**Background**

Growers of tabletop strawberries fight powdery mildew with ultraviolet light at night. They need a modular agricultural field robot that straddles a row, drives along it unattended and treats the crop. Contractors also want to use its wheel units on carriers of other widths.

**Goals**

- Light both sides and the top of the foliage in one pass: at least 120 J/m² at 254 nm, at 0.5 m/s.
- Clear foliage 750 mm wide between 1.0 and 1.6 m above the ground, and supports 600 mm wide below 0.9 m.
- Travel at 1.5 m/s, drive sideways and turn on the spot.
- Carry 200 kg of further equipment on the frame. Each wheel unit must bear 2.5 kN vertically.
- Climb 10 % continuously, and stay parked on 25 % without power, both fully loaded.
- Work 5 h on a charge at an average 1.2 kW, from 48 V to suit existing chargers.
- A wheel unit comes off with hand tools.

**Constraints**

- Yearly volume: 50 robots.
- At most 2.6 m long, 1.65 m wide with the wheels straight, 2.2 m high and 400 kg without payload.
- At least 150 mm of ground clearance under the body, wheel units aside.
- Outdoor use in rain, mud and sun. Electrical equipment to IP65.
- Motion and ultraviolet light must both stop when a person comes near or presses a stop button, with no software in that path.
- The maker is a farm machinery builder with machining, sheet metal, welding, printing and assembly. Its suppliers offer castings, forgings, mouldings, extrusions, coatings, electronics and standard drive parts.

---

**What the wheels have to do**

I start with mass. My first estimate is 315 kg; with every fastener and cable counted it grows to about 351 kg. With 200 kg aboard, a wheel carries 551 × 9.81 / 4 = 1.35 kN standing. The 2.5 kN in the brief therefore leaves a factor of 1.85 for bumps.

Skid steering would be the simplest way to turn. On a 1,520 mm wheelbase and 1,120 mm track, with a friction of 0.7, each wheel skids at 0.7 × 1,351 = 946 N. On the spot, drive (lever 560 mm) has to balance sideways scrub (lever 760 mm), which takes 946 × 760 / 944 = 762 N. That is 152 N m at each wheel, and it tears up the alley. Four steered wheels avoid this and also drive sideways, so each corner gets its own steering and drive.

A 10 % climb with 8 % rolling resistance needs 5,405 × 0.18 × 0.2 / 4 = 49 N m per wheel. A 500 W motor at 3,000 rpm gives 1.6 N m. Through 42:1 and after losses that is about 60 N m, and 1.5 m/s on a 400 mm tyre. Peak torque is 150 N m, under the hub gearbox's 160. The hub is rated for 5 kN radial.

The motor could sit in line with the hub. Motor, brake and encoder are 148 mm long, so even on a 20 mm leg the robot would be 2 × (560 + 104 + 20 + 148) = 1,664 mm wide. I lay the motor across the top of the tyre instead. A 15 mm toothed belt runs down inside the leg at 2:1 to a 21:1 planetary hub. The motor slides in slots to tension it.

The leg stands beside the wheel, so 2.5 kN at 124 mm bends it with 310 N m. Its two 17 mm walls, 40 mm deep and less a 5 mm thread each, see 48 MPa in 6061-T6. I mill it from plate: there are only 100 of each hand a year, and bearing faces, belt room and threads need machining anyway.

Steering a standing tyre at about 1 bar takes roughly 2/3 × 0.7 × 1,351 × 0.066 = 42 N m. An upright 400 W motor on a 60:1 gearbox gives 60 N m rated and 110 peak. The gearbox carries no wheel load, because its shaft is keyed into a hollow steel shaft on two 32008 taper roller bearings. Set back to back, their load centres lie about 44 mm apart. The peak push of 150 / 0.2 = 750 N at the ground loads the lower one with 750 × 600 / 44 = 10.2 kN, against a static rating near 70 kN.

A half-circle steel marker tells the sensor on which side of straight ahead the leg stands, so it can home without winding up its cable. That cable hangs in a 650 mm loop, and a half turn uses up to 590. A slip ring would allow endless turning, but it would have to pass the motor phases; ±180° is enough to point a wheel anywhere.

**An arch with no floor**

A straddling frame can have no cross-member below the crop. A square portal would put its corner lamps farther from the leaves, so I choose a round arch on straight walls. Two hoops of 40 × 40 × 3 mm box, one for each pair of wheels, carry it.

The bad case is two wheels turned sideways and pushing apart at peak. The crown then sees 750 N × 1.96 m = 1,470 N m. The box alone would reach 288 MPa, over 6061-T6's 240 MPa yield. A 6 mm web, 100 mm deep and welded to the hoop's side, brings the worst edge to about 105 MPa.

At each corner the wheel stands 183 mm beyond the frame clamp. One 40 × 4 mm tube would see 2,500 × 183 / 3,710 = 123 MPa in a bump, and the peak drive push would add 750 × 585 / 3,710 = 118 MPa. Together that is the alloy's yield. Two tubes 150 mm apart see about 30 MPa. The lower tube runs through. The upper one is a stub at each corner, because the hatch and main switch need its place.

Further equipment is bolted to the four frame clamps, right behind the skins. A lower tube would bear half of it at its middle with 69 MPa, battery included, but it lies inside the wall, and the overhang would twist it. Each clamp grips two tubes and a hoop, and has four M8 threads, which screws keep closed. With 50 kg centred 150 mm outside the tubes, it is twisted by 491 × 0.15 = 74 N m. Even if the hoop's box took all of that alone, it would see 14 MPa. The upper two screws, 34 mm above the others, are pulled by about 0.8 kN each.

The corner mount is slit and pinched onto both tubes. Two pinch screws carry the load, and two cross bolts keep it from coming off. Undoing those four M8 screws and one hybrid plug frees a corner. Legs come in two hands, so a spare corner fits two of the four places.

Sheet suits 50 shells a year. Skins, end faces, rims and panels are laser-cut 5052, rolled or folded where they aren't flat. The skins are drilling templates: frame, rims and battery boxes are drilled through them after welding, so weld distortion doesn't misalign the rivets. The clear polycarbonate hoods are bent hot. Their screws tighten on sleeves in 12 mm holes, and the sheet can grow. The two ASA battery lids are vacuum formed.

**Light, current and stops**

Twenty 30 W tubes lie in ten polished trays, five a side. If 10 W of ultraviolet leaves each tube's reflector, 200 W over 2.5 m of arch at 0.5 m/s gives 160 J/m². The tubes have shatterproof sleeves and sealed holders.

Two 48 V, 70 Ah packs hold 6.7 kWh, which lasts 5.6 h at 1.2 kW. Both on one side would move about 300 N from one pair of wheels to the other, so each wall carries one, low down. A pack slides in on acetal rails behind a lip, and is then clamped to welded aluminium seats.

At peak the robot draws 212 A, so main switch and motor contactor are rated 250 A. The 48 V and signal cables cross the arch on two rolled strips, which shade them where ultraviolet comes between the reflectors. Each corner's supply, bus and safety leads run through one conduit.

Four stop buttons and two laser scanners, at opposite corners, go to a safety relay on two channels. It cuts the motor and lamp contactors, safe torque off and the brake supply by wire. The start-up board can only ask for power.

Each scanner stands on a 50 mm riser. Straight on its seat it would look out at 565 to 597 mm, and the drive cable, whose plug reaches up to 603 mm, would shade a wedge of about 12°. On the riser its window starts at 615 mm.

**Order of work**

The arch is welded first and gets its crossing cables and crown reflector. Clamps, tubes and battery boxes follow, then end frames, skins, equipment and trays. The finished corners slide onto the tubes. Packs, lids, hatches and hoods come next, and the lamps last. Later, lamps come out from inside the tunnel, and equipment plugs face the hatches.

**Against the brief**

- Dose: to be tested; estimate 160 J/m².
- Crop room: met for the foliage, with an opening 875 mm wide at 1.6 m height. Missed for the supports as drawn: the turning legs leave 664 mm, but the drive cables' loops swing farther in. The part that turns with the leg reaches 266 mm from the steering axis, and the slack before it can swing wider, so they leave 2 × (560 − 266) = 588 mm at most.
- Speed: just missed. The 1.5 m/s leaves nothing for the loaded tyre's squash, so the motor pulley needs more teeth.
- Sideways travel and turning: met, 42 of 60 N m; steering in heavy soil is to be tested.
- Payload: met by the sums above, with 50 kg at each frame clamp. The equipment has to leave the hatches, the controls and the corners' screws free, to clear the conduits, which pass up to 712 mm high just under the clamps' M8 threads, and to keep above 650 mm, out of the scanners' beams.
- Wheel load of 2.5 kN: met in leg, hub and tubes; the corner mount and the arch's welds, which soften the alloy, are to be tested.
- Climbing 10 %: met in torque, 49 of 60 N m. Not shown continuously: the closed case holds in the motor's heat, which has to be worked out and may call for fins.
- Parking on 25 %: met. It needs 66 N m per wheel, and the 2 N m brakes hold 84.
- Running time and voltage: met with new packs only, 5.6 h at 48 V to full discharge. Below 5 / 5.6 = 89 % of their capacity they miss it, so the buyer has to accept replacing them then, or they must be larger.
- Wheel unit off with hand tools: met. A carrier of another width needs two 40 mm tubes 150 mm apart and the plug's lines.
- Size: met, 2,330 × 1,482 × 1,981 mm.
- Mass: met, about 351 kg.
- Ground clearance: met, 195 mm.
- IP65: most bought units are rated for it; the antennas, gasketed legs and motor cases are to be tested. Steering covers and vented walls only shed rain.
- Sun: open for the hoods. Plain polycarbonate turns brittle in it and in the lamps' light, so a grade protected on both faces must be chosen.
- Stopping for people: missed for anyone lying down, and open for anyone behind a drive cable's loop, which may rise into the beams until it has its guide. Otherwise wired as asked, save for the safety firmware inside the scanners and the relay; detection and stray ultraviolet at the open ends are to be tested.

The first part I would test to destruction is the corner mount. The wheel's push passes close to the end of its slit, which is why that ends in a 12 mm hole. I still estimate up to 205 MPa there at peak push, and clamping adds to it, so the metal may yield locally. The mount has to be thickened there before release, by a sum that includes fatigue.

There is no suspension either: the arch's flexing and the tyres have to keep four wheels down. If one lifts, two others carry up to 551 × 9.81 / 2 = 2.7 kN each, over the brief's 2.5 kN. What unevenness the robot can follow is still to be worked out, and if that is too little, it needs suspension. A pack weighs 31 kg and takes two people to lift.

None of the following is in the model below yet, and all three points hold up its release:

1. At over 600 mm the scanners' beams miss anyone lying down, so sensors nearer the ground must trip the same relay. Their kind and places have to be worked out, so that the turning wheels and the crop don't trip them.
2. A guide on each leg must keep the cable's loop from swinging more than 560 − 300 = 260 mm from the steering axis toward the row, and from rising into the scanners' beams, to be tested over a half turn each way.
3. The buyer has to say whether certified firmware may stay in the stop path: the relay could be hard-wired, but laser scanners can't do without it.

design.py (build123d, millimetres) builds the pieces and their assembly, and ends with product, the parts list, where each made piece names the folder of its shop programs. Its other words: bodies: what moves as one, the first standing still; joins: how the copies of a body hold; joints: a tree, each at 0 in the pose drawn; flexible: thin and springy; couples: gears, screws, belts and cables; rolls: how it runs on the floor; cables: drawn only; order: each copy with the way it comes from, and how far; show: about six seconds of the product at work; set: formed after fitting; along: threaded on before the wire is fixed; carries: the load of its use; yearly: how many are made in a year; spec: the ratings, loads, sizes and flows of such a product; drives: what moves each axis; tools: tool points with their payload. Part 1 of 5:

FILE: design.py
"""II field robot, tall UV-C arch: four steered wheel modules under a lamp tunnel."""

import functools
import math
from collections import Counter, defaultdict

from build123d import *


# ---- Axes
WHEELBASE, TRACK = 1520, 1120
TYRE_D, TYRE_W, LUG_H, LUG_W, LUGS = 400, 160, 15, 24, 14
AXLE_Z = TYRE_D / 2
FLANGE_Z = 528  # top of the leg, underside of the steering flange
STEER_RANGE = 180
STEER_RATIO, HUB_RATIO = 60, 21

# ---- Wheel: 8 inch rim, four M12 studs
RIM_SEAT_D, RIM_LIP_D, RIM_WELL_D, RIM_W, RIM_T = 203, 236, 184, 134, 3
DISC_IN, DISC_T, STUD_PCD, HUB_SPIGOT_D = 34, 4, 100, 58

# ---- Leg; x along the rolling direction, y up from the axle
LEG_IN, LEG_T, LEG_R = 104, 40, 94  # inner face from the wheel's middle, thickness, radius at the hub
LEG_TOP, LEG_NOSE, LEG_TAIL, LEG_KNEE, LEG_HEEL = FLANGE_Z - AXLE_Z, 45, -173, 145, 228
LEG_WALL, LEG_FLOOR, LEG_PAD, POCKET_R = 17, 8, 20, 9
PAD_X, PAD_Y = -50, 245  # thick floor under the arm's screws
BELT_COVER_T, BELT_GASKET_T, BELT_GAP, COVER_SCREW_IN = 3, 1, 0.8, 10  # the gasket is squeezed by 20%
HUB_PILOT_D, HUB_PCD, HUB_FLANGE_D, HUB_BODY_D = 60, 124, 170, 146
HUB_RING_D, HUB_CORD, HUB_GROOVE_W, HUB_GROOVE_H = 162, 2, 3, 1.5  # O-ring 160 x 2 under the gearbox, squeezed by 25%
MOTOR_W, MOTOR_L, MOTOR_PILOT_D, MOTOR_PCD, MOTOR_SLIDE = 80, 100, 50, 70, 2
BRAKE_D, BRAKE_L, BRAKE_BORE, RELEASE_X, RELEASE_L, ENCODER_D, ENCODER_L = 76, 32, 10, -29, 24, 44, 16
DRIVE_SHAFT_D, DRIVE_SHAFT_L, DRIVE_COLLAR_D, DRIVE_KEY, DRIVE_KEY_L, KEY_Z = 14, 31, 17, 5, 18, 20.5  # DIN 6885 key 5 x 5
END_WASHER_D, END_WASHER_T, END_WASHER_Z, END_TAP = 20, 1.2, DRIVE_SHAFT_L + 0.5, 12.5  # an end screw draws each pulley onto its shaft's collar
PITCH, BELT_W, BELT_TEETH, MOTOR_TEETH, HUB_TEETH = 5, 15, 158, 25, 50  # HTD 5M
PULLEY_Z, PULLEY_HUB, PULLEY_FLANGE, PULLEY_FACE = 9.5, 8, 1.5, 17
BELT_LAND, BELT_BACK, GROOVE_DEPTH = 0.57, 1.17, 2.16  # HTD 5M
CASE_W, CASE_H, CASE_L, CASE_T, CAP_T = 120, 100, 156, 3, 3
CASE_GASKET_T, CASE_GAP = 3, 2  # foam at both ends, squeezed by 33%
CASE_X, CASE_Y = LEG_TAIL + CASE_W / 2, LEG_TOP - CASE_H / 2
CASE_PLUG, CASE_PLUG_HOLE, DRIVE_SOCKET_X = 136, 34, 44.5  # from the leg's face; the hole of its grommet, which the plug squeezes by 20%; from the motor's axis
ROD_D, ROD_STUD, ROD_L, ROD_PLAY = 8, 8, CASE_L + 2 * CASE_GAP, 0.5  # the rods locate the case by its corners and stop the cap
ROD_DX, ROD_DY = [(side - ROD_D) / 2 - CASE_T - ROD_PLAY for side in (CASE_W, CASE_H)]
ARM_ROOT, ARM_TIP, ARM_FLAT, ARM_SEAT = 72, 30, 12, 18
ARM_SCREWS = [(x, -z) for x in (-18, 18) for z in (28, 60)]  # across, down from the top
ARM_DOWELS = [(-33, -44), (33, -44)]

# ---- Steering, heights from the flange's underside
FLANGE_D, FLANGE_T, FLANGE_PCD, SPIGOT_D, SPIGOT_H = 84, 12, 64, 30, 5
JOURNAL_D, SHAFT_D, SHAFT_BORE, SHAFT_TOP, STEER_KEY, STEER_KEY_L = 50, 40, 20, 90, 6, 25  # DIN 6885 key 6 x 6
BEARING_D, BEARING_T, CUP_T, SEAL_T = 68, 19, 14.5, 8  # ISO 355 bearing 32008, DIN 3760 seal
LOWER_CUP, UPPER_CUP, SEAL_Z, RECESS_Z = 43, 57, 14, 13.5
CONE_SEAT_D, CUP_SEAT_D = SHAFT_D - 0.02, BEARING_D - 0.03  # as in a wheel hub: the cups are tight, and the cones slide on g6 so that the nut can set them
TAB_SLOT, TAB_SLOT_R, TAB_SLOT_L = 7, 16.5, 18  # width, flat floor and length of the slot for the tabs of the marker and the lock washer
TAB_W_MB8, TAB_R_MB8 = 6, 17.5  # the inner tab of a DIN 5406 MB8 washer
MARKER_PLAY = 0.3  # of the marker's tab in the slot
MARKER_Z, MARKER_T, MARKER_R, SENSOR_GAP, LOCK_WASHER_T, LOCK_NUT_T = UPPER_CUP + BEARING_T, 2.5, 36.5, 1, 1.25, 9
HOUSING_L, HOUSING_W, HOUSING_R, HOUSING_Z, HOUSING_TOP = 98, 110, 8, 3, 94
RECESS_D, SHOULDER_D, CHAMBER_D, SENSOR_Z = 87, 61, 78, MARKER_Z + MARKER_T / 2
HOUSING_BOLTS = [(y, z) for y in (-40, 40) for z in (13, 48, 84)]
HOUSING_DOWELS = [(-40, 66), (40, 66)]
TOP_SCREWS = [(x, y) for x in (-12, 36) for y in (-47, 47)]
FRONT_SCREWS = [(y, z) for y in (-30, 30) for z in (58, 84)]
GEAR_PLATE_T, GEAR_BOSS_H, GEAR_PILOT_D, GEAR_PCD, GEAR_SEAT = 12, 2.5, 45, 64, 6
GEAR_D, GEAR_L, GEAR_SHAFT_L, STEER_MOTOR_L = 80, 80, 44, 70
JUNCTION_X, JUNCTION_Y, JUNCTION_SOCKETS, JUNCTION_DROOP = 12, -60, {"Power plug": 54, "Signal plug": 24}, 40  # on the steering motor
CONTROLLER_W, CONTROLLER_H, CONTROLLER_Z, CONTROLLER_FIX, CONTROLLER_PLATE_T = 140, 25, 165, 63, 3
HANGER_L, HANGERS = 20, [(66, -25), (66, 25)]  # the controller plate's foot carries the front of the bracket's floor

# ---- Steering bracket and cover; x from the steering axis, heights from the ground
MODULE_BACK, MODULE_NOSE, MODULE_W, MODULE_Z, MODULE_TOP = -52, 120, 220, 562, 810
BRACKET_T, BRACKET_TOP, CHEEK_TOP_X, CHEEK_FOOT_X = 3, 760, -15, 48
TAB_X, TAB_W, TAB_TOP, GLAND_Y, GLAND_Z = 117, 116, 616, 27, 590
COVER_T, RIDGE_X, NOSE_TOP, NOTCH_FOOT, NOTCH_HEAD, NOTCH_TOP = 1.5, 25, 782, 62, 48, 610
FOOT_X, FOOT_Y, FOOT_L, FOOT_W = 85, 93, 40, 24
CONDUIT_Y, CONDUIT_Z, BUNGS = 80, 620, [(-88, 581), (88, 581)]
BRACKET_BOLTS = [(-39, 745), (39, 745)]
SCANNER_LEAD, SCANNER_CORNERS = (45, -93), ("near front", "far rear")

# ---- Frame
TUBE_D, TUBE_T, TUBE_Z, TUBE_GAP = 40, 4, 585, 150
MOUNT_W, MOUNT_T, MOUNT_H, MOUNT_FOOT, MOUNT_WEB, MOUNT_WEB_H = 100, 10, 46, 533, 20, 36
MOUNT_BOSS_W, MOUNT_BOSS_IN, MOUNT_BOSS_OUT = 58, 26, 38
MOUNT_FLOOR, MOUNT_PIN, SOCKET_D = 6, 27, TUBE_D + 0.2  # drawn tube to EN 754-7 strays 0.12
SLIT, SLIT_Z, SLIT_PAST, PINCH_Y, PINCH_Z, PINCH_SEAT, PINCH_SEAT_D = 2, 16, 10, 27, 30, 12, 14  # each socket is slit, and pinched onto its tube
SLIT_END_D = 12  # the slit under the jaws ends in a drilled hole, so that no crack starts there
TUBE_END = WHEELBASE / 2 + MODULE_BACK - MOUNT_FLOOR
PIN_X = WHEELBASE / 2 + MODULE_BACK - MOUNT_PIN
HOOP_X, HOOP_W, HOOP_T, HOOP_FOOT = 516, 40, 3, 765
WEB_T, WEB_IN, WEB_OUT, WEB_FOOT = 6, 494, 594, HOOP_FOOT + 2  # keeps the wheels from spreading the arch
NODE_L, NODE_Z, NODE_GAP, NODE_INNER, NODE_WAIST, NODE_NOTCH = 120, 560, 1, 28, 44, 42
NODE_BOLTS = [(x, z) for x in (-42, 42) for z in (617, 704)]
NODE_SCREWS = [(44, 588), (15, 588), (-15, 576), (-15, 600), (-44, 576), (-44, 600)]
PAYLOAD_SCREWS, PAYLOAD_TAP = [(x, z) for x in (-45, 45) for z in (718, 752)], 16  # further equipment is bolted on here, through the skin
TONGUE_W, TONGUE_L, TONGUE_LEAD, RELIEF_D = 32, 90, 2, 17  # 2 under the hoop's bore, which is left as extruded
TONGUE_SCREWS, TONGUE_PINS, PIN_D, PIN_L = (799, 820), (778, 841), 8, 50  # screws draw it against the web's side; ISO 8752 pins are then drilled through
NODE_X = HOOP_X + (HOOP_W - 2 * HOOP_T - TONGUE_W) / 2
STRINGER_W, STRINGER_T = 20, 2
SADDLE_X, SADDLE_L, SADDLE_W, SADDLE_H, SADDLE_BOLT = 300, 30, 68, 28, 27

# ---- Shell; a station on the arch is (height, angle above the springing)
SHELL_L, SHELL_R, SPRING, SKIN_T, TUNNEL_R = 1250, 600, 1380, 2, 490
SKIN_IN = SHELL_R - SKIN_T
SKIN_Z, APRON_Z, APRON_L = 565, 195, 1040
RIVET_X, BRACE_X, BRACE_Z, RIM_X, APRON_RIVET = 172, 311, 1318, 594, (142, 578)
ROWS = [(1011, 0), (SPRING, 8), (SPRING, 32), (SPRING, 56), (SPRING, 88)]
RIM_ROWS = [(804, 0), (1120, 0), (SPRING, 5.5), (SPRING, 34), (SPRING, 54), (SPRING, 84)]
END_RIM_W, END_RIM_Z = 58, 770
RIM_CLIPS, AERIAL_D = [(1075, 0), (1337, 0), (SPRING, 6.5)], 4  # screws in the inner rim; behind it they clip the roof antenna's lead, on either leg
PANEL_T, PANEL_TOP, LEDGE_W, LEDGE_L = 1.5, 900, 55, 980
PANEL_SCREWS = [(x, z) for x in (-RIM_X, RIM_X) for z in (795, 875)]
VENTS, VENT_PITCH, VENT_L, VENT_W, VENT_Z = 33, 25, 32, 8, 588
PANEL_BOX_SCREWS = [(x, z) for x in (-450, 450) for z in (260, 520)]
TAPE_W, TAPE_T = 25, 1  # over the seam at the crown
HOOD_R, HOOD_T, HOOD_L, HOOD_Z, HOOD_CORNER = 512, 2, 540, 1010, 10
HOOD_HOLE, HOOD_SLEEVE_D, HOOD_SLEEVE_L = 12, 10, 4  # the screws are tightened on steel sleeves, and the sheet has room to grow round them
HOOD_WASHER_D, HOOD_WASHER_T, HOOD_PAD_T = 20, 1.2, 2.5  # only a silicone pad, squeezed by 20%, presses on the sheet
CLEATS, CLEAT_W, CLEAT_L, CLEAT_H, CLEAT_T, CLEAT_SCREW, CLEAT_RIVET = [(1040, 0), (SPRING, 8), (SPRING, 56)], 25, 52, 32, 3, 38, 20
STOP_Y, STOP_Z, STOP_W, STOP_SCREWS, STOP_LID_FIX = 566, 1115, 68, [(-20, -27), (20, 27)], 57
STOP_FLOOR, STOP_SPLIT, STOP_TOP, STOP_LID_SEAT = 3, 27, 53, 49
ROOF_Z, ROOF_L, ROOF_W, ROOF_H, ROOF_T, ROOF_SCREWS, PUCK_X, PUCK_D = 1897, 140, 76, 70, 3, [(-18, 1945), (18, 1945)], 116, 62
ROOF_LEAD_Z, PUCK_FIX = 1918, 14

# ---- Side wall
DOOR_W, DOOR_T, DOOR_CORNER, DOOR_GASKET, DOOR_SCREW_X, DOOR_SCREW_IN, WINDOW_W = 670, 3, 38, 6, 280, 52, 524
DOOR_GAP, DOOR_GASKET_W = 4, 12  # the doors stop on their clinch nuts, with the foam squeezed by 33%
RIB_L, RIB_W, RIB_H, RIB_IN = 500, 8, 20, 34  # keep the doors flat on the foam
CONTROL_Z, CONTROL_H, HATCH_Z, HATCH_H, WINDOW_IN = 1184, 248, 818, 374, 26
SCREEN_X, SCREEN_W, SCREEN_H, SCREEN_CUT, SCREEN_STUDS = 61, 220, 180, (188, 150), (203, 140)
BUTTON_X, BUTTON_PITCH, SELECTOR_X, PLATE_SCREW = 208, 45, 247, (79, 113)
FITTING_X, AERIAL_Z, SOCKET_Z, SWITCH_Z = -386, 1139, 921, 725
SWITCH_W, SWITCH_D, SWITCH_GLAND, SWITCH_GLANDS = 68, 62, 10, {"near": (0, -1), "far": (-16, 1), "out": (-15, 0)}  # along the side; which side: bottom, top or right
ELBOW_X, ELBOW_Z, ELBOW_L, ELBOW_TILT, CONDUIT_D, CONDUIT_R, CONDUIT_FALL = 473, 669, 58, 25, 28.5, 48, 43
ELBOW_H = TRACK / 2 + CONDUIT_Y - SHELL_R

# ---- Battery box
BOX_L, BOX_Z, BOX_TOP, BOX_T, BOX_LIP, BOX_WINDOW = 1000, 226, TUBE_Z - SADDLE_H, 2, 36, (924, 306)
BOX_LEAD_R, BOX_LEAD_HOLE = 517, 40
LID_Z, LID_L, LID_W, LID_H, LID_T, LID_R, LID_EDGE, LID_FLANGE, LID_DRAFT = 380, 1004, 354, 76, 3, 58, 24, 8, 8
LID_SCREWS = [(x, y) for x in (-483, 483) for y in (-92, 92)]
SCALLOP_R, SCALLOP_DRAFT, LID_SLEEVE_D, LID_WASHER_T = 12, 2, 10, 1.6
LID_GASKET, LID_GAP = 10, 6  # soft foam, squeezed by 40% at the screws and by 27% where the lid bows
PACK_L, PACK_H, PACK_D, PACK_POST, PACK_HOLE, PACK_PLAY = 800, 260, 150, 16, 8, 0.5
RAIL_L, RAIL_T, RAIL_SOLE, RAIL_LIP, LIP_L, LIP_LEAD, GUIDE_W, GUIDE_H, GUIDE_L, GUIDE_FLARE = 160, 10, 50, 5, 40, 3, 41, 20, 90, 33
RAIL_X, RAIL_SCREWS, RAIL_TAP = PACK_L / 2 + PACK_PLAY, (14, 70), 16
PACK_Z = BOX_Z + BOX_T + RAIL_T + PACK_H / 2
PACK_SEAT_X, PACK_SEAT_W, PACK_SEAT_L, PACK_SCREW_Y = 418, 25, 320, 70  # each foot of the pack is clamped flat on a welded bar
PACK_SEAT_Z, RAIL_GAP = (BOX_Z + BOX_TOP) / 2, 1  # the bars span the back wall from the floor's bend to the roof's, and the rails end short of them
PACK_SCREWS = [(x, y) for x in (-PACK_SEAT_X, PACK_SEAT_X) for y in (-PACK_SCREW_Y, PACK_SCREW_Y)]
PACK_SOCKET_D, PACK_SOCKETS = 125, {"plus": ("Pole plug", -80, 0), "minus": ("Pole plug", 80, 180), "data": ("Signal plug", 170, 180)}  # on top, outside the skin

# ---- Lamps: T8 tubes with G13 caps
TRAYS = [ROWS[0], (1233, 0), *ROWS[1:4]]
TRAY_R, TRAY_L, TRAY_BACK, TRAY_WING, TRAY_FOLD, TRAY_T = 550, 1000, 120, 58, 45, 1
TRAY_SEAT_W, TRAY_SEAT_H, TRAY_SCREW_Y, TRAY_TAP = 15, 20, 50, 13  # a tray keeps its wings to its ends, and is screwed down beside each fold
TRAY_SEAT_X = HOOP_X - (HOOP_W + TRAY_SEAT_W) / 2
CROWN_BACK, CROWN_WING, CROWN_FOLD, CROWN_T, CROWN_CLIPS = 160, 128, 21, 2, (-110, 110)  # thick enough for its wide wings not to ring at the tyres' 33 lugs a second
LAMP_D, LAMP_L, LAMP_Y, LAMP_H, LAMP_PIN_D, LAMP_PIN_L, PIN_GAP = 26, 895, 34, 27, 2.4, 7, 12.7
HOLDER_D, HOLDER_GRIP, HOLDER_T, HOLDER_FOOT_T, HOLDER_SCREW, HOLDER_GLAND, HOLDER_GLAND_D = 38, 18, 16, 4, 26, 8, 9  # from the tube's end
HOLDER_LOOP_H, HOLDER_LOOP_W = 40, 30  # a loop in each holder's lead, behind the tray, lets the holder be lifted and drawn off its tube
BALLAST_X, BALLAST_Y, BALLAST_L, BALLAST_W, BALLAST_FIX, BALLAST_LEAD, LAMP_PLUG_L = -190, 34, 230, 30, 107, 12, 40

# ---- Cable strips: they carry the harness over the arch, clear of the trays, and shade it where light comes between them
STRIP_X, STRIP_W, STRIP_T, STRIP_Z, STRIP_POST, STRIP_SCREW_X = 345, 90, 1.5, 880, 15, 28
STRIP_FIXINGS = [ROWS[0], (BRACE_Z, 0), ROWS[2], ROWS[4]]
TIE_ROWS, TIE_SPAN, TIE_SLOT = [(930, 0), *TRAYS, (SPRING, 80)], 32, (3, 8)  # each tie lies behind a reflector
CORE_D, STOP_CABLE_D, BUS_D, MAINS_D = 10.5, 7, 5, 5
BUNDLES = {"Power tie": (CORE_D, CORE_D, CORE_D), "Signal tie": (STOP_CABLE_D, BUS_D, STOP_CABLE_D)}  # side by side, at the rear and at the front
TIES = {"Power tie": (4.8, 1.3, 8, 7.9, 5.6), "Signal tie": (3.6, 1.2, 6.4, 6.2, 4.6)}  # strap, and head
CORE_CLIP, CORE_POST = (420, 730), 30  # holds the far pack's plus on its way down the wall

# ---- Plugs: thread, height of the lead over the socket's foot, reach
SOCKET_L, SMALL, LARGE = 11, (12, 20, 30), (20, 23, 40)
PLUGS = {"Signal plug": SMALL, "Antenna plug": SMALL, "Power plug": LARGE, "Pole plug": LARGE}
DRIVE_PLUG_D, DRIVE_THREAD, DRIVE_SLEEVE, DRIVE_PLUG_L, DRIVE_CABLE_D, FEED_THREAD, SOCKET_BACK = 26, 23, 34, 68, 14, 32, 12

# ---- Equipment plates: middle, length, width, height of each unit
DECK_R, DECK_T, DECK_Z, DECK_TOP, DECK_END, DECK_LIP, DECK_SCREWS = 501.5, 3, 625, 895, 532, 32, (660, 875)
UNIT_H, UNIT_FOOT, EARTH_STUD, EARTH_LUG_T, EARTH_LUG_L = 45, 3, (60, 690), 1.7, 20
UNITS = {"contactor": (-135, 835, 86, 90, UNIT_H), "board box": (12, 827, 150, 110, 40), "computer": (182, 830, 130, 104, UNIT_H), "fuse block": (-190, 690, 160, 104, UNIT_H),
         "converter": (-30, 692, 100, 90, UNIT_H), "safety relay": (120, 692, 140, 90, UNIT_H), "router": (250, 692, 44, 90, UNIT_H), "charge contactor": (-250, 835, 86, 90, UNIT_H),
         "fan": (-285, 828, 28, 80, 83), "inverter": (-88, 828, 300, 120, 70), "lamp contactor": (135, 835, 86, 90, UNIT_H),
         "junction box": (-120, 692, 140, 90, UNIT_H), "far fuse block": (190, 690, 160, 104, UNIT_H)}
RIGHTWARD, UPWARD, LEFTWARD, DOWNWARD = 0, 90, 180, 270


def socket_row(names, y, heading, pitch=22, stagger=0):
    return {name: ("Antenna plug" if "antenna" in name else "Signal plug", pitch * (k - (len(names) - 1) / 2), y + stagger * (k % 2), heading) for k, name in enumerate(names)}


# each socket: its plug, its place from the unit's middle, and the way that its lead leaves
SOCKETS = {"fuse block": {"link plus": ("Pole plug", -62, 38, UPWARD), "link minus": ("Pole plug", -32, 38, UPWARD), "charger": ("Power plug", -2, 38, UPWARD),
                          "first bus": ("Pole plug", 28, 38, UPWARD), "second bus": ("Pole plug", 58, 38, UPWARD), "switch": ("Pole plug", -62, 6, LEFTWARD), "pack": ("Pole plug", -62, -26, LEFTWARD),
                          "rear": ("Power plug", -15, 6, DOWNWARD), "front": ("Power plug", 25, 6, DOWNWARD), "converter": ("Signal plug", 66, -8, DOWNWARD)},
           "far fuse block": {"link plus": ("Pole plug", 32, 38, UPWARD), "link minus": ("Pole plug", 2, 38, UPWARD), "lamps": ("Power plug", -28, 38, UPWARD), "pack": ("Pole plug", 62, -26, RIGHTWARD),
                              "rear": ("Power plug", 15, 6, DOWNWARD), "front": ("Power plug", -25, 6, DOWNWARD)},
           "contactor": {"in": ("Pole plug", -27, 15, DOWNWARD), "out": ("Pole plug", 3, 15, DOWNWARD), "coil": ("Signal plug", 31, 15, DOWNWARD)},
           "lamp contactor": {"in": ("Power plug", 27, 15, DOWNWARD), "out": ("Power plug", -3, 15, DOWNWARD), "coil": ("Signal plug", -31, 15, DOWNWARD)},
           "charge contactor": {"in": ("Power plug", -15, 0, RIGHTWARD), "out": ("Power plug", 0, 30, LEFTWARD), "coil": ("Signal plug", 30, 30, UPWARD)},
           "inverter": {"in": ("Power plug", 127, 22, DOWNWARD), "out": ("Signal plug", -127, 0, UPWARD), "fan": ("Signal plug", -127, -36, LEFTWARD)},
           "converter": socket_row(["computer", "board"], 20, UPWARD, 32) | socket_row(["in", "relay"], -10, DOWNWARD, 64),
           "safety relay": socket_row(["contactor", "board", "rear stop", "front stop", "reset", "far inputs", "far outputs"], 20, UPWARD, 20)
           | socket_row(["supply", "charger", "rear", "front", "scanner", "router"], -10, DOWNWARD),
           "junction box": socket_row(["outputs", "inputs", "computer", "front stop", "rear stop", "contactor"], 20, UPWARD)
           | socket_row(["front", "front bus", "pack", "rear bus", "rear", "scanner"], -10, DOWNWARD),
           "router": socket_row(["computer", "antenna"], 20, UPWARD, 24) | socket_row(["relay"], -10, DOWNWARD),
           "computer": socket_row(["board", "supply", "pack", "rear bus", "rear antenna", "front antenna", "front bus", "far", "router"], -6, DOWNWARD, 14, 28) | socket_row(["screen"], 42, UPWARD),
           "board box": socket_row(["relay", "supply", "computer"], 3, DOWNWARD, 30) | {"buttons": ("Signal plug", 50, 28, UPWARD)}}
BOARD_L, BOARD_W, BOARD_T, BOARD_POST = 120, 80, 1.6, 9
BOARD_BOX_T, BOARD_LID_T, BOARD_LID_SCREWS, BOARD_SOCKET_BACK = 3, 5, (136, 96), 8
BOARD_HOLES = [(x, y) for x in (-55, 0, 55) for y in (-35, 35)]
BOARD_PLUGS = {"supply": (30, -32), "relay": (-28, -32), "buttons": (28, 32), "computer": (52, 0)}

# ---- Scanners
BAR_W, BAR_H, BAR_X0, BAR_X1, BAR_SCREWS, BAR_END_SCREWS = 25, 20, -42, 112, (-30, 30), (-6, 6)
BAR_Y, BAR_Z = -(HOUSING_W + BAR_W) / 2, MODULE_Z - BAR_H / 2
SCANNER_X, SCANNER_Y, SCANNER_Z, SCANNER_W, SCANNER_H, SHIELD_T = 226, -120, 537, 84, 75, 3
SCANNER_TURN = -45  # each looks out over its corner, from outside the covers: its 270 degrees run along one flank and one end
SEAT_T, SEAT_SIDES, SEAT_FLANGE = 4, (-88, -30), 19
SCANNER_SCREWS, SHIELD_SCREWS = [(-28, -28), (28, 28)], [(-66, -22), (-66, 22)]
RISER_H, RISER_W, RISER_BORE, RISER_SCREWS = 50, 72, 60, [(-28, 28), (28, -28)]  # lifts the beams over the drive cables and their plugs
SCANNER_BACK, SCANNER_SOCKET_Y, SCANNER_SOCKET_Z, SCANNER_LEAD_Z = -85, -20, 53, 546

# ---- Standard parts
THREAD = {3: 0.5, 4: 0.7, 5: 0.8, 6: 1, 8: 1.25, 12: 1.75}  # ISO 261 coarse pitches
FINE = {12: 1, 20: 1.5, 23: 1, 25: 1.5, 32: 1.5}  # of plugs and sockets
CLEAR = {3: 3.4, 4: 4.5, 5: 5.5, 6: 6.6, 8: 9, 12: 13}  # ISO 273 clearance holes
CLINCH = {4: (5.4, 7.9, 2), 5: (6.4, 8.7, 2), 6: (8.7, 11, 4)}  # shank, body, height
RIVET_NUT = {4: (6, 9, 1, 8.7, 4.5), 6: (9, 13, 1.5, 14, 6.5)}  # hole, head, head's height, depth as set, thread
P_CLIP = {4: (12, 1.8, 4.3, 11, 17), 5: (12, 1.8, 4.8, 11.5, 17.5), 10: (15, 2.2, 7.8, 14.5, 22)}  # width, both legs, height of the axis, and from the axis to the screw and to the end
RIVET_HOLE, GROMMET_HOLE, LEAD_IN = 4.1, 10, 0.8
DOWEL_D, DOWEL_L, DOWEL_TIGHT, DOWEL_SLIP, DOWEL_SLOT = 8, 24, 7.97, 8.03, 1  # ISO 8734 m6, pressed into one part and trapped by a blind hole in the other
DOWEL_OUT, FLANGE_DOWEL_OUT, DOWEL_PLAY = 10, 8, 0.3
DOWEL_DEPTH, FLANGE_DOWEL_DEPTH = DOWEL_L - DOWEL_OUT + DOWEL_PLAY, DOWEL_L - FLANGE_DOWEL_OUT + DOWEL_PLAY
BONDED_SEAL_T, WASHER_M6_T, PANEL_NUT_T = 1, 1.6, 5

UP, DOWN = (Align.CENTER, Align.CENTER, Align.MIN), (Align.CENTER, Align.CENTER, Align.MAX)
SUB = Mode.SUBTRACT


def sin(angle):
    return math.sin(math.radians(angle))


def cos(angle):
    return math.cos(math.radians(angle))


def ring(pcd, count, start=0):
    return [(pcd / 2 * cos(start + 360 * k / count), pcd / 2 * sin(start + 360 * k / count)) for k in range(count)]


def grid(dx, dy, x=0, y=0):
    return [(x + i * dx / 2, y + j * dy / 2) for i in (-1, 1) for j in (-1, 1)]


def spots(place, points, z=0):
    """Places at points of a face."""
    return [place * Pos(x, y, z) for x, y in points]


def facing(origin, z, x):
    return Plane(origin=origin, z_dir=z, x_dir=x).location


def on_arch(x, station, radius):
    """A place on the near half of the arch, its z pointing outward."""
    return Pos(x, 0, station[0]) * Rot(90 - station[1], 0, 0) * Pos(0, 0, radius)


def wall(radius):
    """The near wall as a drawing board: x along the robot, y the height, z outward."""
    return on_arch(0, (0, 0), radius)


HERE, FLIP, HALVES = Location(), Rot(180, 0, 0), (Location(), Rot(0, 0, 180))


def belt_centres():
    """The distance between the pulleys that the belt's length gives."""
    free = PITCH * (BELT_TEETH - (MOTOR_TEETH + HUB_TEETH) / 2)
    return (free + math.sqrt(free ** 2 - 8 * (HUB_R - MOTOR_R) ** 2)) / 4


MOTOR_R, HUB_R = MOTOR_TEETH * PITCH / math.tau, HUB_TEETH * PITCH / math.tau
BELT_C = belt_centres()
BELT_LEAN = math.degrees(math.asin((MOTOR_R - HUB_R) / BELT_C))
MOTOR_AT = (-math.sqrt(BELT_C ** 2 - CASE_Y ** 2), CASE_Y)
BELT_WAY = math.degrees(math.atan2(-MOTOR_AT[1], -MOTOR_AT[0]))
MOTOR_SCREWS = [(MOTOR_AT[0] + x, MOTOR_AT[1] + y) for x, y in ring(MOTOR_PCD, 4, 45)]
RODS = grid(2 * ROD_DX, 2 * ROD_DY, CASE_X, CASE_Y)
FLANGE_SCREWS, FLANGE_DOWEL = ring(FLANGE_PCD, 6), (0, -FLANGE_PCD / 2)
SHAFT_DOWELS = ring(FLANGE_PCD, 2, 90)  # one for each hand of leg, so that all four markers stand alike
BUTTONS = [(BUTTON_X, (k - 1.5) * BUTTON_PITCH) for k in range(4)]
SIDE_SCREW = LEG_NOSE - COVER_SCREW_IN, LEG_TAIL + COVER_SCREW_IN, LEG_TOP - COVER_SCREW_IN
COVER_SCREWS = [*[(SIDE_SCREW[0] + (SIDE_SCREW[1] - SIDE_SCREW[0]) * k / 3, SIDE_SCREW[2]) for k in range(4)],
                *[(SIDE_SCREW[0], y) for y in (262, 207, 152)], (SIDE_SCREW[1], 273), (SIDE_SCREW[1], 229),
                *[((LEG_R - COVER_SCREW_IN) * cos(a), (LEG_R - COVER_SCREW_IN) * sin(a)) for a in (16, -42, -100, -158)],
                (57, 87), *[(SIDE_SCREW[1] + 21.2 * k, 229 - 65 * k) for k in (1, 2, 3)]]


def door_screws(height):
    return grid(2 * DOOR_SCREW_X, height - 2 * DOOR_SCREW_IN)


def unit_screws(name):
    x, z, length, width, _ = UNITS[name]
    return grid(length + 14, width - 24, x, z) if width > 100 else [(x - length / 2 - 7, z), (x + length / 2 + 7, z)]


# ======== Features that many pieces use

def drill(places, d, depth):
    """Holes that go down from each place."""
    with Locations(*places):
        Cylinder(d / 2, depth, align=DOWN, mode=SUB)


def tap(places, d, depth):
    """Blind threads, with the core hole three pitches deeper."""
    drill(places, d, depth)
    drill(places, round(d - THREAD[d], 1), depth + 3 * THREAD[d])


def seat(places, d, depth, lead=LEAD_IN):
    """A bore with a lead-in."""
    drill(places, d, depth)
    with Locations(*places):
        Cone(d / 2, d / 2 + lead, lead, align=DOWN, mode=SUB)


def dowel_pair(places, depth):
    """The loose part's holes for two dowels: a round one, and a slot along x."""
    drill(places[:1], DOWEL_SLIP, depth)
    with BuildSketch(Plane(places[1])) as slot:
        SlotCenterToCenter(DOWEL_SLOT, DOWEL_SLIP)
    extrude(slot.sketch, -depth, mode=SUB)


def disc(d, z0, z1, mode=Mode.ADD, at=(0, 0)):
    with Locations((*at, (z0 + z1) / 2)):
        Cylinder(d / 2, abs(z1 - z0), mode=mode)


def hexagon(flats, z0, z1, mode=Mode.ADD):
    with BuildSketch(Plane.XY.offset(z0)) as outline:
        RegularPolygon(flats / 2, 6, major_radius=False)
    extrude(outline.sketch, z1 - z0, mode=mode)


def slab(length, width, r, z0, z1, mode=Mode.ADD, at=(0, 0), place=HERE):
    """A block with round upright corners."""
    with BuildSketch(Plane(place * Pos(*at, z0))) as outline:
        RectangleRounded(length, width, r) if r else Rectangle(length, width)
    extrude(outline.sketch, z1 - z0, mode=mode)


def polygon(place, corners):
    """A sketch through corners (x, y) or, rounded, (x, y, radius)."""
    with BuildSketch(Plane(place)) as outline:
        with BuildLine():
            Polyline(*[c[:2] for c in corners], close=True)
        make_face()
        for corner in (c for c in corners if len(c) > 2):
            fillet(outline.vertices().sort_by_distance(corner[:2])[0], corner[2])
    return outline.sketch


def plate(place, corners, t, mode=Mode.ADD):
    extrude(polygon(place, corners), t, dir=Plane(place).z_dir, mode=mode)


def turned(profile, mode=Mode.ADD):
    """A round body from its (radius, z) corners."""
    revolve(polygon(Plane.XZ.location, profile), Axis.Z, mode=mode)


def fold(edge, x0, x1, angle, t, r=None):
    """A bend along the x of a sheet's edge (y points out of the sheet, z through it). Gives the edge where the flat goes on."""
    pivot = Pos(0, 0, t + (r or t) if angle > 0 else -(r or t))
    axis = Plane(edge * pivot)
    revolve(polygon(edge * Rot(90, 0, 0), [(x0, 0), (x1, 0), (x1, t), (x0, t)]), Axis(axis.origin, axis.x_dir * math.copysign(1, angle)), abs(angle))
    return edge * pivot * Rot(angle, 0, 0) * pivot.inverse()


def flange(edge, x0, x1, angle, length, t, corner=0):
    """A bend and the flat after it. Gives the flat's far edge."""
    flat = fold(edge, x0, x1, angle, t)
    tip = (corner,) if corner else ()
    plate(flat, [(x0, 0), (x1, 0), (x1, length, *tip), (x0, length, *tip)], t)
    return flat * Pos(0, length, 0)


def arch(outer, inner, foot, length, half=False):
    """A band round the arch from the height foot, centred on x = 0; with half, the near side up to the seam at the crown."""
    with BuildSketch(Plane.YZ) as band:
        for r, mode in ((outer, Mode.ADD), (inner, SUB)):
            with BuildLine() as line:
                Polyline((-r, SPRING), (-r, foot), (r, foot), (r, SPRING))
                ThreePointArc((r, SPRING), (0, SPRING + r), (-r, SPRING))
            make_face(line.edges(), mode=mode)
        if half:
            Polygon((0, 0), (2 * outer, 0), (2 * outer, SPRING + 2 * outer), (-1, SPRING + 2 * outer), (0, SPRING), align=None, mode=SUB)
    extrude(band.sketch, length / 2, both=True)


def keyseat(d, key, length, z):
    """A closed seat for a parallel key, on the +x side of a shaft."""
    with BuildSketch(Plane.YZ.offset(d / 2 - 0.6 * key)) as outline:
        with Locations((0, z)):
            SlotOverall(length, key, rotation=90)
    extrude(outline.sketch, key, mode=SUB)


def pulley_seat(foot):
    """A drive shaft's end: collar, keyseat and a thread for the end screw."""
    disc(DRIVE_COLLAR_D, foot, PULLEY_Z)
    keyseat(DRIVE_SHAFT_D, DRIVE_KEY, DRIVE_KEY_L, KEY_Z)
    tap([Pos(0, 0, DRIVE_SHAFT_L)], 5, END_TAP)


def draw_sockets(sockets):
    """The threaded necks of sockets, each given as its plug and its place."""
    for plug, place in sockets:
        with Locations(place):
            Cylinder(PLUGS[plug][0] / 2, SOCKET_L, align=UP)


# ======== Drive module

def leg_outline(inset=0, r=6):
    """The leg's edge, or a line that runs inset inside it."""
    def tangent(point, way):
        turn = math.degrees(math.atan2(point[1], point[0]) + way * math.acos(LEG_R / math.hypot(*point)))
        return LEG_R * cos(turn), LEG_R * sin(turn)
    knee, heel = (LEG_NOSE, LEG_KNEE), (LEG_TAIL, LEG_HEEL)
    with BuildSketch() as outline:
        with BuildLine():
            Polyline(tangent(knee, -1), knee, (LEG_NOSE, LEG_TOP), (LEG_TAIL, LEG_TOP), heel, tangent(heel, 1))
            ThreePointArc(tangent(heel, 1), (0, -LEG_R), tangent(knee, -1))
        make_face()
        fillet(outline.vertices().sort_by_distance(knee)[0], 60)
        fillet(outline.vertices().sort_by_distance(heel)[0], 40)
        if inset:
            offset(amount=-inset, kind=Kind.INTERSECTION)
        fillet(outline.vertices().group_by(Axis.Y)[-1], r)
    return outline.sketch


@functools.cache
def make_leg_right():
    inner, outer = FLIP, Pos(0, 0, LEG_T)
    below = lambda points: spots(inner, [(x, -y) for x, y in points])
    with BuildPart() as leg:
        extrude(leg_outline(), LEG_T, dir=(0, 0, 1))
        pocket = leg_outline(LEG_WALL, POCKET_R)
        extrude(outer * pocket, LEG_T - LEG_PAD, dir=(0, 0, -1), mode=SUB)
        with BuildSketch(Plane(outer)) as belt_room:
            add(pocket)
            with Locations((PAD_X, PAD_Y)):
                RectangleRounded(200, 200, POCKET_R, align=Align.MIN, mode=SUB)
            corners = belt_room.vertices()
            fillet([corners.sort_by_distance(p)[0] for p in ((PAD_X, LEG_TOP - LEG_WALL), (LEG_NOSE - LEG_WALL, PAD_Y))], POCKET_R)
        extrude(belt_room.sketch, LEG_T - LEG_FLOOR, dir=(0, 0, -1), mode=SUB)
        with BuildSketch() as slots:  # the motor slides to tighten the belt
            with Locations(MOTOR_AT):
                SlotCenterToCenter(2 * MOTOR_SLIDE, MOTOR_PILOT_D + 0.4, rotation=BELT_WAY)
            with Locations(*MOTOR_SCREWS):
                SlotCenterToCenter(2 * MOTOR_SLIDE, CLEAR[5], rotation=BELT_WAY)
        extrude(slots.sketch, LEG_FLOOR, mode=SUB)
        seat([inner], HUB_PILOT_D, LEG_FLOOR)
        drill(below(ring(HUB_PCD, 6)), CLEAR[8], LEG_FLOOR)
        drill(below([(x, LEG_TOP + y) for x, y in ARM_SCREWS]), CLEAR[8], LEG_PAD)
        dowel_pair(below([(x, LEG_TOP + y) for x, y in ARM_DOWELS]), DOWEL_OUT + DOWEL_PLAY)
        with BuildSketch() as groove:
            Circle((HUB_RING_D + HUB_GROOVE_W) / 2)
            Circle((HUB_RING_D - HUB_GROOVE_W) / 2, mode=SUB)
        extrude(groove.sketch, HUB_GROOVE_H, mode=SUB)
        tap(below(RODS), 5, 10)
        tap(spots(outer, COVER_SCREWS), 5, 14)
    return leg.part


def make_leg_left():
    with BuildPart() as leg:
        add(mirror(make_leg_right(), Plane.YZ, mode=Mode.PRIVATE))
    return leg.part


def make_belt_cover():
    with BuildPart() as cover:
        extrude(leg_outline(), BELT_COVER_T, dir=(0, 0, 1))
        drill(spots(HERE, COVER_SCREWS, BELT_COVER_T), CLEAR[5], BELT_COVER_T)
    return cover.part


def make_belt_gasket():
    with BuildPart() as gasket:
        extrude(leg_outline(), BELT_GASKET_T, dir=(0, 0, 1))
        extrude(leg_outline(LEG_WALL, POCKET_R), BELT_GASKET_T, dir=(0, 0, 1), mode=SUB)
        drill(spots(HERE, COVER_SCREWS, BELT_GASKET_T), CLEAR[5], BELT_GASKET_T)
    return gasket.part


ARM_FACE = facing((0, -LEG_IN, 0), (0, -1, 0), (1, 0, 0))


def make_leg_arm():
    with BuildPart() as arm:
        plate(Pos(0, 0, -ARM_ROOT), [(-LEG_NOSE, -LEG_IN), (LEG_NOSE, -LEG_IN), (LEG_NOSE, LEG_NOSE, 12), (-LEG_NOSE, LEG_NOSE, 12)], ARM_ROOT)
        plate(Plane.YZ.offset(-LEG_NOSE).location, [(ARM_FLAT - LEG_IN, -ARM_ROOT), (LEG_NOSE, -ARM_ROOT), (LEG_NOSE, -ARM_TIP)], 2 * LEG_NOSE, SUB)
        seat([HERE], SPIGOT_D, SPIGOT_H + 1)
        drill(spots(HERE, FLANGE_SCREWS), CLEAR[8], ARM_SEAT)
        drill(spots(HERE, FLANGE_SCREWS, -ARM_SEAT), 15, ARM_ROOT)
        drill(spots(HERE, [FLANGE_DOWEL]), DOWEL_TIGHT, FLANGE_DOWEL_DEPTH)
        tap(spots(ARM_FACE, ARM_SCREWS), 8, 18)
        drill(spots(ARM_FACE, ARM_DOWELS), DOWEL_TIGHT, DOWEL_DEPTH)
    return arm.part


CASE_ENTRY = facing((CASE_W / 2, 0, CASE_PLUG - CASE_GAP), (1, 0, 0), (0, 0, 1))
RELEASE_HOLE = Pos(MOTOR_AT[0] + RELEASE_X - CASE_X, 0, CAP_T)


def make_motor_case():
    with BuildPart() as case:
        slab(CASE_W, CASE_H, 2 * CASE_T, 0, CASE_L)
        slab(CASE_W - 2 * CASE_T, CASE_H - 2 * CASE_T, CASE_T, 0, CASE_L, SUB)
        drill([CASE_ENTRY], CASE_PLUG_HOLE, CASE_T)
    return case.part


def make_case_gasket():
    with BuildPart() as gasket:
        slab(CASE_W, CASE_H, 2 * CASE_T, 0, CASE_GASKET_T)
        slab(2 * ROD_DX, 2 * ROD_DY, 0, 0, CASE_GASKET_T, SUB)
        drill(spots(HERE, grid(2 * ROD_DX, 2 * ROD_DY), CASE_GASKET_T), ROD_D + 0.2, CASE_GASKET_T)
    return gasket.part


def make_motor_cap():
    with BuildPart() as cap:
        slab(CASE_W, CASE_H, 2 * CASE_T, 0, CAP_T)
        drill(spots(HERE, grid(2 * ROD_DX, 2 * ROD_DY), CAP_T), CLEAR[5], CAP_T)
        drill([RELEASE_HOLE], GROMMET_HOLE, CAP_T)  # behind its bung, a hexagon key opens the brake of a dead robot
    return cap.part


ROD_PROFILE = [(2, -ROD_STUD), (2.5, 0.5 - ROD_STUD), (2.5, -2), (1.9, -2), (1.9, 0), (ROD_D / 2, 0), (ROD_D / 2, ROD_L)]


def make_tie_rod():
    with BuildPart() as rod:
        turned([(0, -ROD_STUD), *ROD_PROFILE, (0, ROD_L)])
        tap([Pos(0, 0, ROD_L)], 5, 11)
    return rod.part

# ======== Steering module

SHAFT_PROFILE = [(SPIGOT_D / 2 - 0.02 - LEAD_IN, -SPIGOT_H), (SPIGOT_D / 2 - 0.02, LEAD_IN - SPIGOT_H), (SPIGOT_D / 2 - 0.02, 0), (FLANGE_D / 2 - 0.5, 0), (FLANGE_D / 2, 0.5),
                 (FLANGE_D / 2, FLANGE_T - 0.5), (FLANGE_D / 2 - 0.5, FLANGE_T), (JOURNAL_D / 2, FLANGE_T), (JOURNAL_D / 2, LOWER_CUP - BEARING_T - 1), (JOURNAL_D / 2 - 0.6, LOWER_CUP - BEARING_T),
                 (CONE_SEAT_D / 2, LOWER_CUP - BEARING_T), (CONE_SEAT_D / 2, MARKER_Z), (SHAFT_D / 2, MARKER_Z + 0.5), (SHAFT_D / 2, SHAFT_TOP - 1), (SHAFT_D / 2 - 1, SHAFT_TOP)]
KEYWAY_TO = SHAFT_BORE / 2 + 2.8


def make_steering_shaft():
    with BuildPart() as shaft:
        turned([(SHAFT_BORE / 2, -SPIGOT_H), *SHAFT_PROFILE, (SHAFT_BORE / 2 + LEAD_IN, SHAFT_TOP), (SHAFT_BORE / 2, SHAFT_TOP - LEAD_IN)])
        slab(KEYWAY_TO, STEER_KEY, 0, -SPIGOT_H, SHAFT_TOP, SUB, (KEYWAY_TO / 2, 0))
        with BuildSketch(Plane.XZ.offset(-TAB_SLOT_R)) as tab_slot:
            with Locations((0, SHAFT_TOP)):
                SlotOverall(2 * TAB_SLOT_L, TAB_SLOT, rotation=90)
        extrude(tab_slot.sketch, SHAFT_D / 2 - TAB_SLOT_R, dir=(0, 1, 0), mode=SUB)
        drill(spots(HERE, FLANGE_SCREWS, FLANGE_T), 8, FLANGE_T)
        drill([Pos(*p) * FLIP for p in SHAFT_DOWELS], DOWEL_SLIP, FLANGE_DOWEL_OUT + DOWEL_PLAY)
    return shaft.part


def make_homing_marker():  # a half-circle vane: the sensor sees it on one side of straight ahead and not on the other, and its edge is the zero
    with BuildPart() as marker:
        with BuildSketch():
            Circle(MARKER_R)
            Rectangle(MARKER_R, 2 * MARKER_R, align=(Align.MAX, Align.CENTER), mode=SUB)
            Circle(27)
            Circle(SHAFT_D / 2 + 0.2, mode=SUB)
            with Locations((0, TAB_SLOT_R + MARKER_PLAY)):
                Rectangle(TAB_SLOT - MARKER_PLAY, TAB_SLOT, align=(Align.CENTER, Align.MIN))
        extrude(amount=MARKER_T)
    return marker.part


HOUSING_BACK = facing((-HOUSING_L / 2, 0, 0), (-1, 0, 0), (0, -1, 0))
HOUSING_FRONT = facing((HOUSING_L / 2, 0, 0), (1, 0, 0), (0, 1, 0))
HOUSING_SIDE = facing((0, -HOUSING_W / 2, BAR_Z - FLANGE_Z), (0, -1, 0), (1, 0, 0))
BAR_TAPS = spots(HOUSING_SIDE, [(x, 0) for x in BAR_SCREWS])
SENSOR_AT = facing((0, HOUSING_W / 2, SENSOR_Z), (0, 1, 0), (1, 0, 0))


def make_steering_housing():  # its back is masked, and bears on the corner mount metal to metal
    with BuildPart() as housing:
        slab(HOUSING_L, HOUSING_W, HOUSING_R, HOUSING_Z, HOUSING_TOP)
        disc(SHOULDER_D, HOUSING_Z, HOUSING_TOP, SUB)
        disc(RECESS_D, HOUSING_Z, RECESS_Z, SUB)
        seat([Pos(0, 0, RECESS_Z) * FLIP], CUP_SEAT_D, LOWER_CUP - RECESS_Z)
        seat([Pos(0, 0, HOUSING_TOP)], CHAMBER_D, HOUSING_TOP - UPPER_CUP - CUP_T)
        seat([Pos(0, 0, UPPER_CUP + CUP_T)], CUP_SEAT_D, CUP_T)
        tap(spots(HERE, TOP_SCREWS, HOUSING_TOP), 6, 15)
        tap(spots(HOUSING_BACK, HOUSING_BOLTS), 8, 19)
        drill(spots(HOUSING_BACK, HOUSING_DOWELS), DOWEL_TIGHT, DOWEL_DEPTH)
        tap(BAR_TAPS, 8, 17)
        tap(spots(HOUSING_FRONT, FRONT_SCREWS), 5, 11)
        drill([SENSOR_AT], 8, HOUSING_W / 2)
    return housing.part


def make_gearbox_plate():
    with BuildPart() as plate_:
        slab(HOUSING_L - 1, HOUSING_W, HOUSING_R, 0, GEAR_PLATE_T)
        turned([(0, 0), (0, -GEAR_BOSS_H), (CHAMBER_D / 2 - 0.53, -GEAR_BOSS_H), (CHAMBER_D / 2 - 0.03, 0.5 - GEAR_BOSS_H), (CHAMBER_D / 2 - 0.03, 0)])
        seat([Pos(0, 0, GEAR_PLATE_T)], GEAR_PILOT_D, 2 * GEAR_PLATE_T)
        drill(spots(HERE, TOP_SCREWS + ring(GEAR_PCD, 4, 45), GEAR_PLATE_T), CLEAR[6], GEAR_PLATE_T)
        drill(spots(HERE, ring(GEAR_PCD, 4, 45), GEAR_PLATE_T - GEAR_SEAT), 11, GEAR_PLATE_T)
    return plate_.part


CONTROLLER_SCREWS = grid(2 * CONTROLLER_FIX, 2 * CONTROLLER_FIX, 0, CONTROLLER_Z)


def make_controller_plate():
    t, sole = CONTROLLER_PLATE_T, MODULE_Z + BRACKET_T - FLANGE_Z
    half, low, waist, top = CONTROLLER_W / 2 + 4, sole + 2 * t, CONTROLLER_Z - CONTROLLER_W / 2 - 4, CONTROLLER_Z + CONTROLLER_W / 2 + 4
    with BuildPart() as plate_:
        plate(HERE, [(-42, low), (42, low), (42, low + 12, 4), (half, waist, 4), (half, top, 4), (-half, top, 4), (-half, waist, 4), (-42, low + 12, 4)], t)
        flange(Pos(0, low) * Rot(0, 0, 180), -42, 42, 90, HANGER_L, t, 4)
        drill(spots(HERE, FRONT_SCREWS, t), CLEAR[5], t)
        drill(spots(HERE, CONTROLLER_SCREWS, t), CLINCH[4][0], t)
        drill([HOUSING_FRONT.inverse() * p for p in spots(HERE, HANGERS, sole + t)], CLINCH[5][0], t)
    return plate_.part


BRACKET_BACK = facing((MODULE_BACK, 0, 0), (1, 0, 0), (0, 1, 0))
BRACKET_TAB = facing((TAB_X, 0, 0), (1, 0, 0), (0, 1, 0))
FEET = [(FOOT_X, -FOOT_Y), (FOOT_X, FOOT_Y)]
MOUNT_BOLTS = [(y, FLANGE_Z + z) for y, z in HOUSING_BOLTS]
MOUNT_DOWELS = [(y, FLANGE_Z + z) for y, z in HOUSING_DOWELS]


def make_steering_bracket():
    t, knee = BRACKET_T, 2 * BRACKET_T
    half, low, gap = MODULE_W / 2 - knee, MODULE_Z + knee, HOUSING_W / 2 + 1
    start, deep, notch = MODULE_BACK + knee, TAB_X - MODULE_BACK - 2 * knee, FLANGE_Z + HOUSING_TOP + 2
    with BuildPart() as bracket:
        plate(BRACKET_BACK, [(-half, low), (-gap, low), (-gap, notch, 6), (gap, notch, 6), (gap, low), (half, low), (half, BRACKET_TOP), (-half, BRACKET_TOP)], t)
        for way in (-1, 1):  # cheeks
            cheek = fold(BRACKET_BACK * Pos(way * half, 0) * Rot(0, 0, -90 * way), -way * (low + t), -way * BRACKET_TOP, 90, t)
            plate(cheek, [(-way * (low + t), 0), (-way * (low + t), t), (-way * MODULE_Z, t), (-way * MODULE_Z, CHEEK_FOOT_X - start), (-way * BRACKET_TOP, CHEEK_TOP_X - start, 8), (-way * BRACKET_TOP, 0)], t)
        for x0, x1 in ((t - half, -gap), (gap, half - t)):
            floor = fold(BRACKET_BACK * Pos(0, low) * Rot(0, 0, 180), x0, x1, 90, t)
        window = HOUSING_L / 2 + 1 - start
        plate(floor, [(t - half, 0), (-gap, 0), (-gap, window, HOUSING_R), (gap, window, HOUSING_R), (gap, 0), (half - t, 0), (half - t, deep, 3), (t - half, deep, 3)], t)
        flange(floor * Pos(0, deep), -TAB_W / 2, TAB_W / 2, 90, TAB_TOP - low, t, 6)
        drill(spots(BRACKET_BACK, BRACKET_BOLTS, t), CLEAR[8], t)
        drill(spots(BRACKET_BACK, BUNGS, t), GROMMET_HOLE, t)
        drill(spots(BRACKET_BACK, [(-CONDUIT_Y, CONDUIT_Z), (CONDUIT_Y, CONDUIT_Z)], t), FEED_THREAD + 0.5, t)
        drill(spots(BRACKET_TAB, [(-GLAND_Y, GLAND_Z), (GLAND_Y, GLAND_Z)]), 25.5, t)
        drill(spots(HERE, FEET + HANGERS, MODULE_Z + t), CLEAR[5], t)
        drill([Pos(*SCANNER_LEAD, MODULE_Z + t)], GROMMET_HOLE, t)
    return bracket.part


COVER_FRONT = facing((MODULE_NOSE, 0, 0), (-1, 0, 0), (0, -1, 0))
SLOPE = math.degrees(math.atan2(MODULE_TOP - NOSE_TOP, MODULE_NOSE - RIDGE_X))


def make_steering_cover():
    t, knee, seam = COVER_T, 2 * COVER_T, 0.2
    half, roof, sole = MODULE_W / 2 - knee, MODULE_W / 2 - t - seam, MODULE_Z + BRACKET_T + knee
    brow, crest = knee * math.tan(math.radians(45 - SLOPE / 2)), knee * math.tan(math.radians(SLOPE / 2))
    top, back = NOSE_TOP - brow, lambda x: MODULE_NOSE - knee - x
    cheek = lambda z: CHEEK_FOOT_X + 1 + (CHEEK_TOP_X - CHEEK_FOOT_X) * (z - MODULE_Z) / (BRACKET_TOP - MODULE_Z)
    with BuildPart() as cover:
        plate(COVER_FRONT, [(-half, MODULE_Z), (-NOTCH_FOOT, MODULE_Z), (-NOTCH_HEAD, NOTCH_TOP, 8), (NOTCH_HEAD, NOTCH_TOP, 8), (NOTCH_FOOT, MODULE_Z), (half, MODULE_Z), (half, top), (-half, top)], t)
        edge = fold(COVER_FRONT * Pos(0, top), t - half, half - t, 90 - SLOPE, t)
        run = math.hypot(MODULE_TOP - NOSE_TOP, MODULE_NOSE - RIDGE_X) - brow - crest
        plate(edge, [(t - half, 0), (half - t, 0), (half - t, knee), (roof, knee), (roof, run), (-roof, run), (-roof, knee), (t - half, knee)], t)
        edge = flange(edge * Pos(0, run), -roof, roof, SLOPE, RIDGE_X - MODULE_BACK - crest - knee, t)
        flange(edge, -roof, roof, 90, MODULE_TOP - BRACKET_TOP - 2 - knee, t)
        for way in (-1, 1):  # sides; the seams along their upper edges are welded before coating, and drawn open
            side = fold(COVER_FRONT * Pos(way * half, 0) * Rot(0, 0, -90 * way), -way * sole, -way * (top - t), 90, t)
            outline = [(sole, 0), (sole, back(cheek(sole))), (BRACKET_TOP + 1, back(cheek(BRACKET_TOP + 1)), 8), (BRACKET_TOP + 1, back(MODULE_BACK)), (MODULE_TOP, back(MODULE_BACK), knee),
                       (MODULE_TOP, back(RIDGE_X)), (NOSE_TOP + 1, t), (top - t, t), (top - t, 0)]
            plate(side, [(-way * z, *rest) for z, *rest in outline], t)
            flange(side * Pos(-way * sole, back(FOOT_X)) * Rot(0, 0, -90 * way), -FOOT_L / 2, FOOT_L / 2, 90, FOOT_W, t, 3)
        drill(spots(HERE, FEET, MODULE_Z + BRACKET_T + t), CLINCH[5][0], t)
    return cover.part


MOUNT_BORES = [(0, -TUBE_GAP / 2), (0, TUBE_GAP / 2)]
MOUNT_MIDDLE = TUBE_Z + TUBE_GAP / 2
MOUNT_LOW, MOUNT_HIGH, MOUNT_PAD = MOUNT_FOOT - MOUNT_MIDDLE, TUBE_GAP / 2 + MOUNT_BOSS_OUT, FLANGE_Z + HOUSING_TOP - MOUNT_MIDDLE
MOUNT_HOLES, MOUNT_BRACKET_HOLES = ([(y, z - MOUNT_MIDDLE) for y, z in bolts] for bolts in (MOUNT_BOLTS, BRACKET_BOLTS))
MOUNT_DOWEL_HOLES, MOUNT_DOWEL_DEPTH = [Pos(y, z - MOUNT_MIDDLE, -BRACKET_T) * FLIP for y, z in MOUNT_DOWELS], DOWEL_OUT + DOWEL_PLAY
MOUNT_PINS = [facing((MOUNT_BOSS_W / 2, y, MOUNT_PIN), (1, 0, 0), (0, 1, 0)) for _, y in MOUNT_BORES]
MOUNT_PINCHES = [facing((-MOUNT_BOSS_W / 2, y + math.copysign(PINCH_Y, y), PINCH_Z), (-1, 0, 0), (0, 1, 0)) for _, y in MOUNT_BORES]
MOUNT_SLIT_ENDS = [facing((MOUNT_BOSS_W / 2, y - math.copysign(SLIT_PAST, y), SLIT_Z + SLIT / 2), (1, 0, 0), (0, 1, 0)) for _, y in MOUNT_BORES]


def make_corner_mount():
    bosses = [half * Pos(0, TUBE_GAP / 2) for half in HALVES]
    boss_l, boss_y = MOUNT_BOSS_IN + MOUNT_BOSS_OUT, (MOUNT_BOSS_OUT - MOUNT_BOSS_IN) / 2
    with BuildPart() as mount:
        slab(MOUNT_W, MOUNT_HIGH - MOUNT_LOW, 6, -BRACKET_T, MOUNT_T, at=(0, (MOUNT_HIGH + MOUNT_LOW) / 2))
        slab(MOUNT_W, MOUNT_HIGH - MOUNT_PAD, 0, -BRACKET_T, 0, SUB, (0, (MOUNT_HIGH + MOUNT_PAD) / 2))  # the pad that stays reaches through the bracket to the housing
        with BuildSketch() as web:
            Rectangle(MOUNT_WEB, TUBE_GAP)
            with Locations(*[boss * Pos(0, boss_y) for boss in bosses]):
                RectangleRounded(MOUNT_BOSS_W, boss_l, 6)
            fillet([v for v in web.vertices() if abs(abs(v.X) - MOUNT_WEB / 2) < 0.01], POCKET_R)
        extrude(web.sketch, MOUNT_WEB_H)
        for boss in bosses:
            slab(MOUNT_BOSS_W, boss_l, 6, MOUNT_WEB_H, MOUNT_H, at=(0, boss_y), place=boss)
        seat(spots(HERE, MOUNT_BORES, MOUNT_H), SOCKET_D, MOUNT_H - MOUNT_FLOOR)
        for boss in bosses:  # one slit frees the jaws from the plate, and one parts them
            slab(MOUNT_BOSS_W, SLIT_PAST + MOUNT_BOSS_OUT, 0, SLIT_Z, SLIT_Z + SLIT, SUB, (0, (MOUNT_BOSS_OUT - SLIT_PAST) / 2), boss)
            slab(SLIT, MOUNT_BOSS_OUT, 0, SLIT_Z, MOUNT_H, SUB, (0, MOUNT_BOSS_OUT / 2), boss)
        drill(MOUNT_SLIT_ENDS, SLIT_END_D, MOUNT_BOSS_W)
        drill(MOUNT_PINCHES, PINCH_SEAT_D, PINCH_SEAT)
        drill(MOUNT_PINCHES, CLEAR[8], MOUNT_BOSS_W / 2)
        drill(MOUNT_PINCHES, 8, MOUNT_BOSS_W)
        drill(spots(HERE, MOUNT_HOLES + MOUNT_BRACKET_HOLES, MOUNT_T), CLEAR[8], MOUNT_T + BRACKET_T)
        dowel_pair(MOUNT_DOWEL_HOLES, MOUNT_DOWEL_DEPTH)
        drill(MOUNT_PINS, CLEAR[8], MOUNT_BOSS_W)
    return mount.part


BAR_END = facing((BAR_X1, 0, -BAR_H / 2), (1, 0, 0), (0, 1, 0))
BAR_HOLES = spots(wall(BAR_W / 2), [(x, -BAR_H / 2) for x in BAR_SCREWS])


def make_scanner_bar():
    with BuildPart() as bar:
        slab(BAR_X1 - BAR_X0, BAR_W, 0, -BAR_H, 0, at=((BAR_X0 + BAR_X1) / 2, 0))
        drill(BAR_HOLES, CLEAR[8], BAR_W)
        tap(spots(BAR_END, [(y, 0) for y in BAR_END_SCREWS]), 5, 11)
    return bar.part


SEAT = Pos(SCANNER_X, SCANNER_Y, SCANNER_Z)
SEAT_BACK = facing((BAR_X1 + SEAT_T - SCANNER_X, BAR_Y - SCANNER_Y, BAR_Z - SCANNER_Z), (1, 0, 0), (0, 1, 0))
SCANNER = SEAT * Rot(0, 0, SCANNER_TURN) * Pos(0, 0, RISER_H)
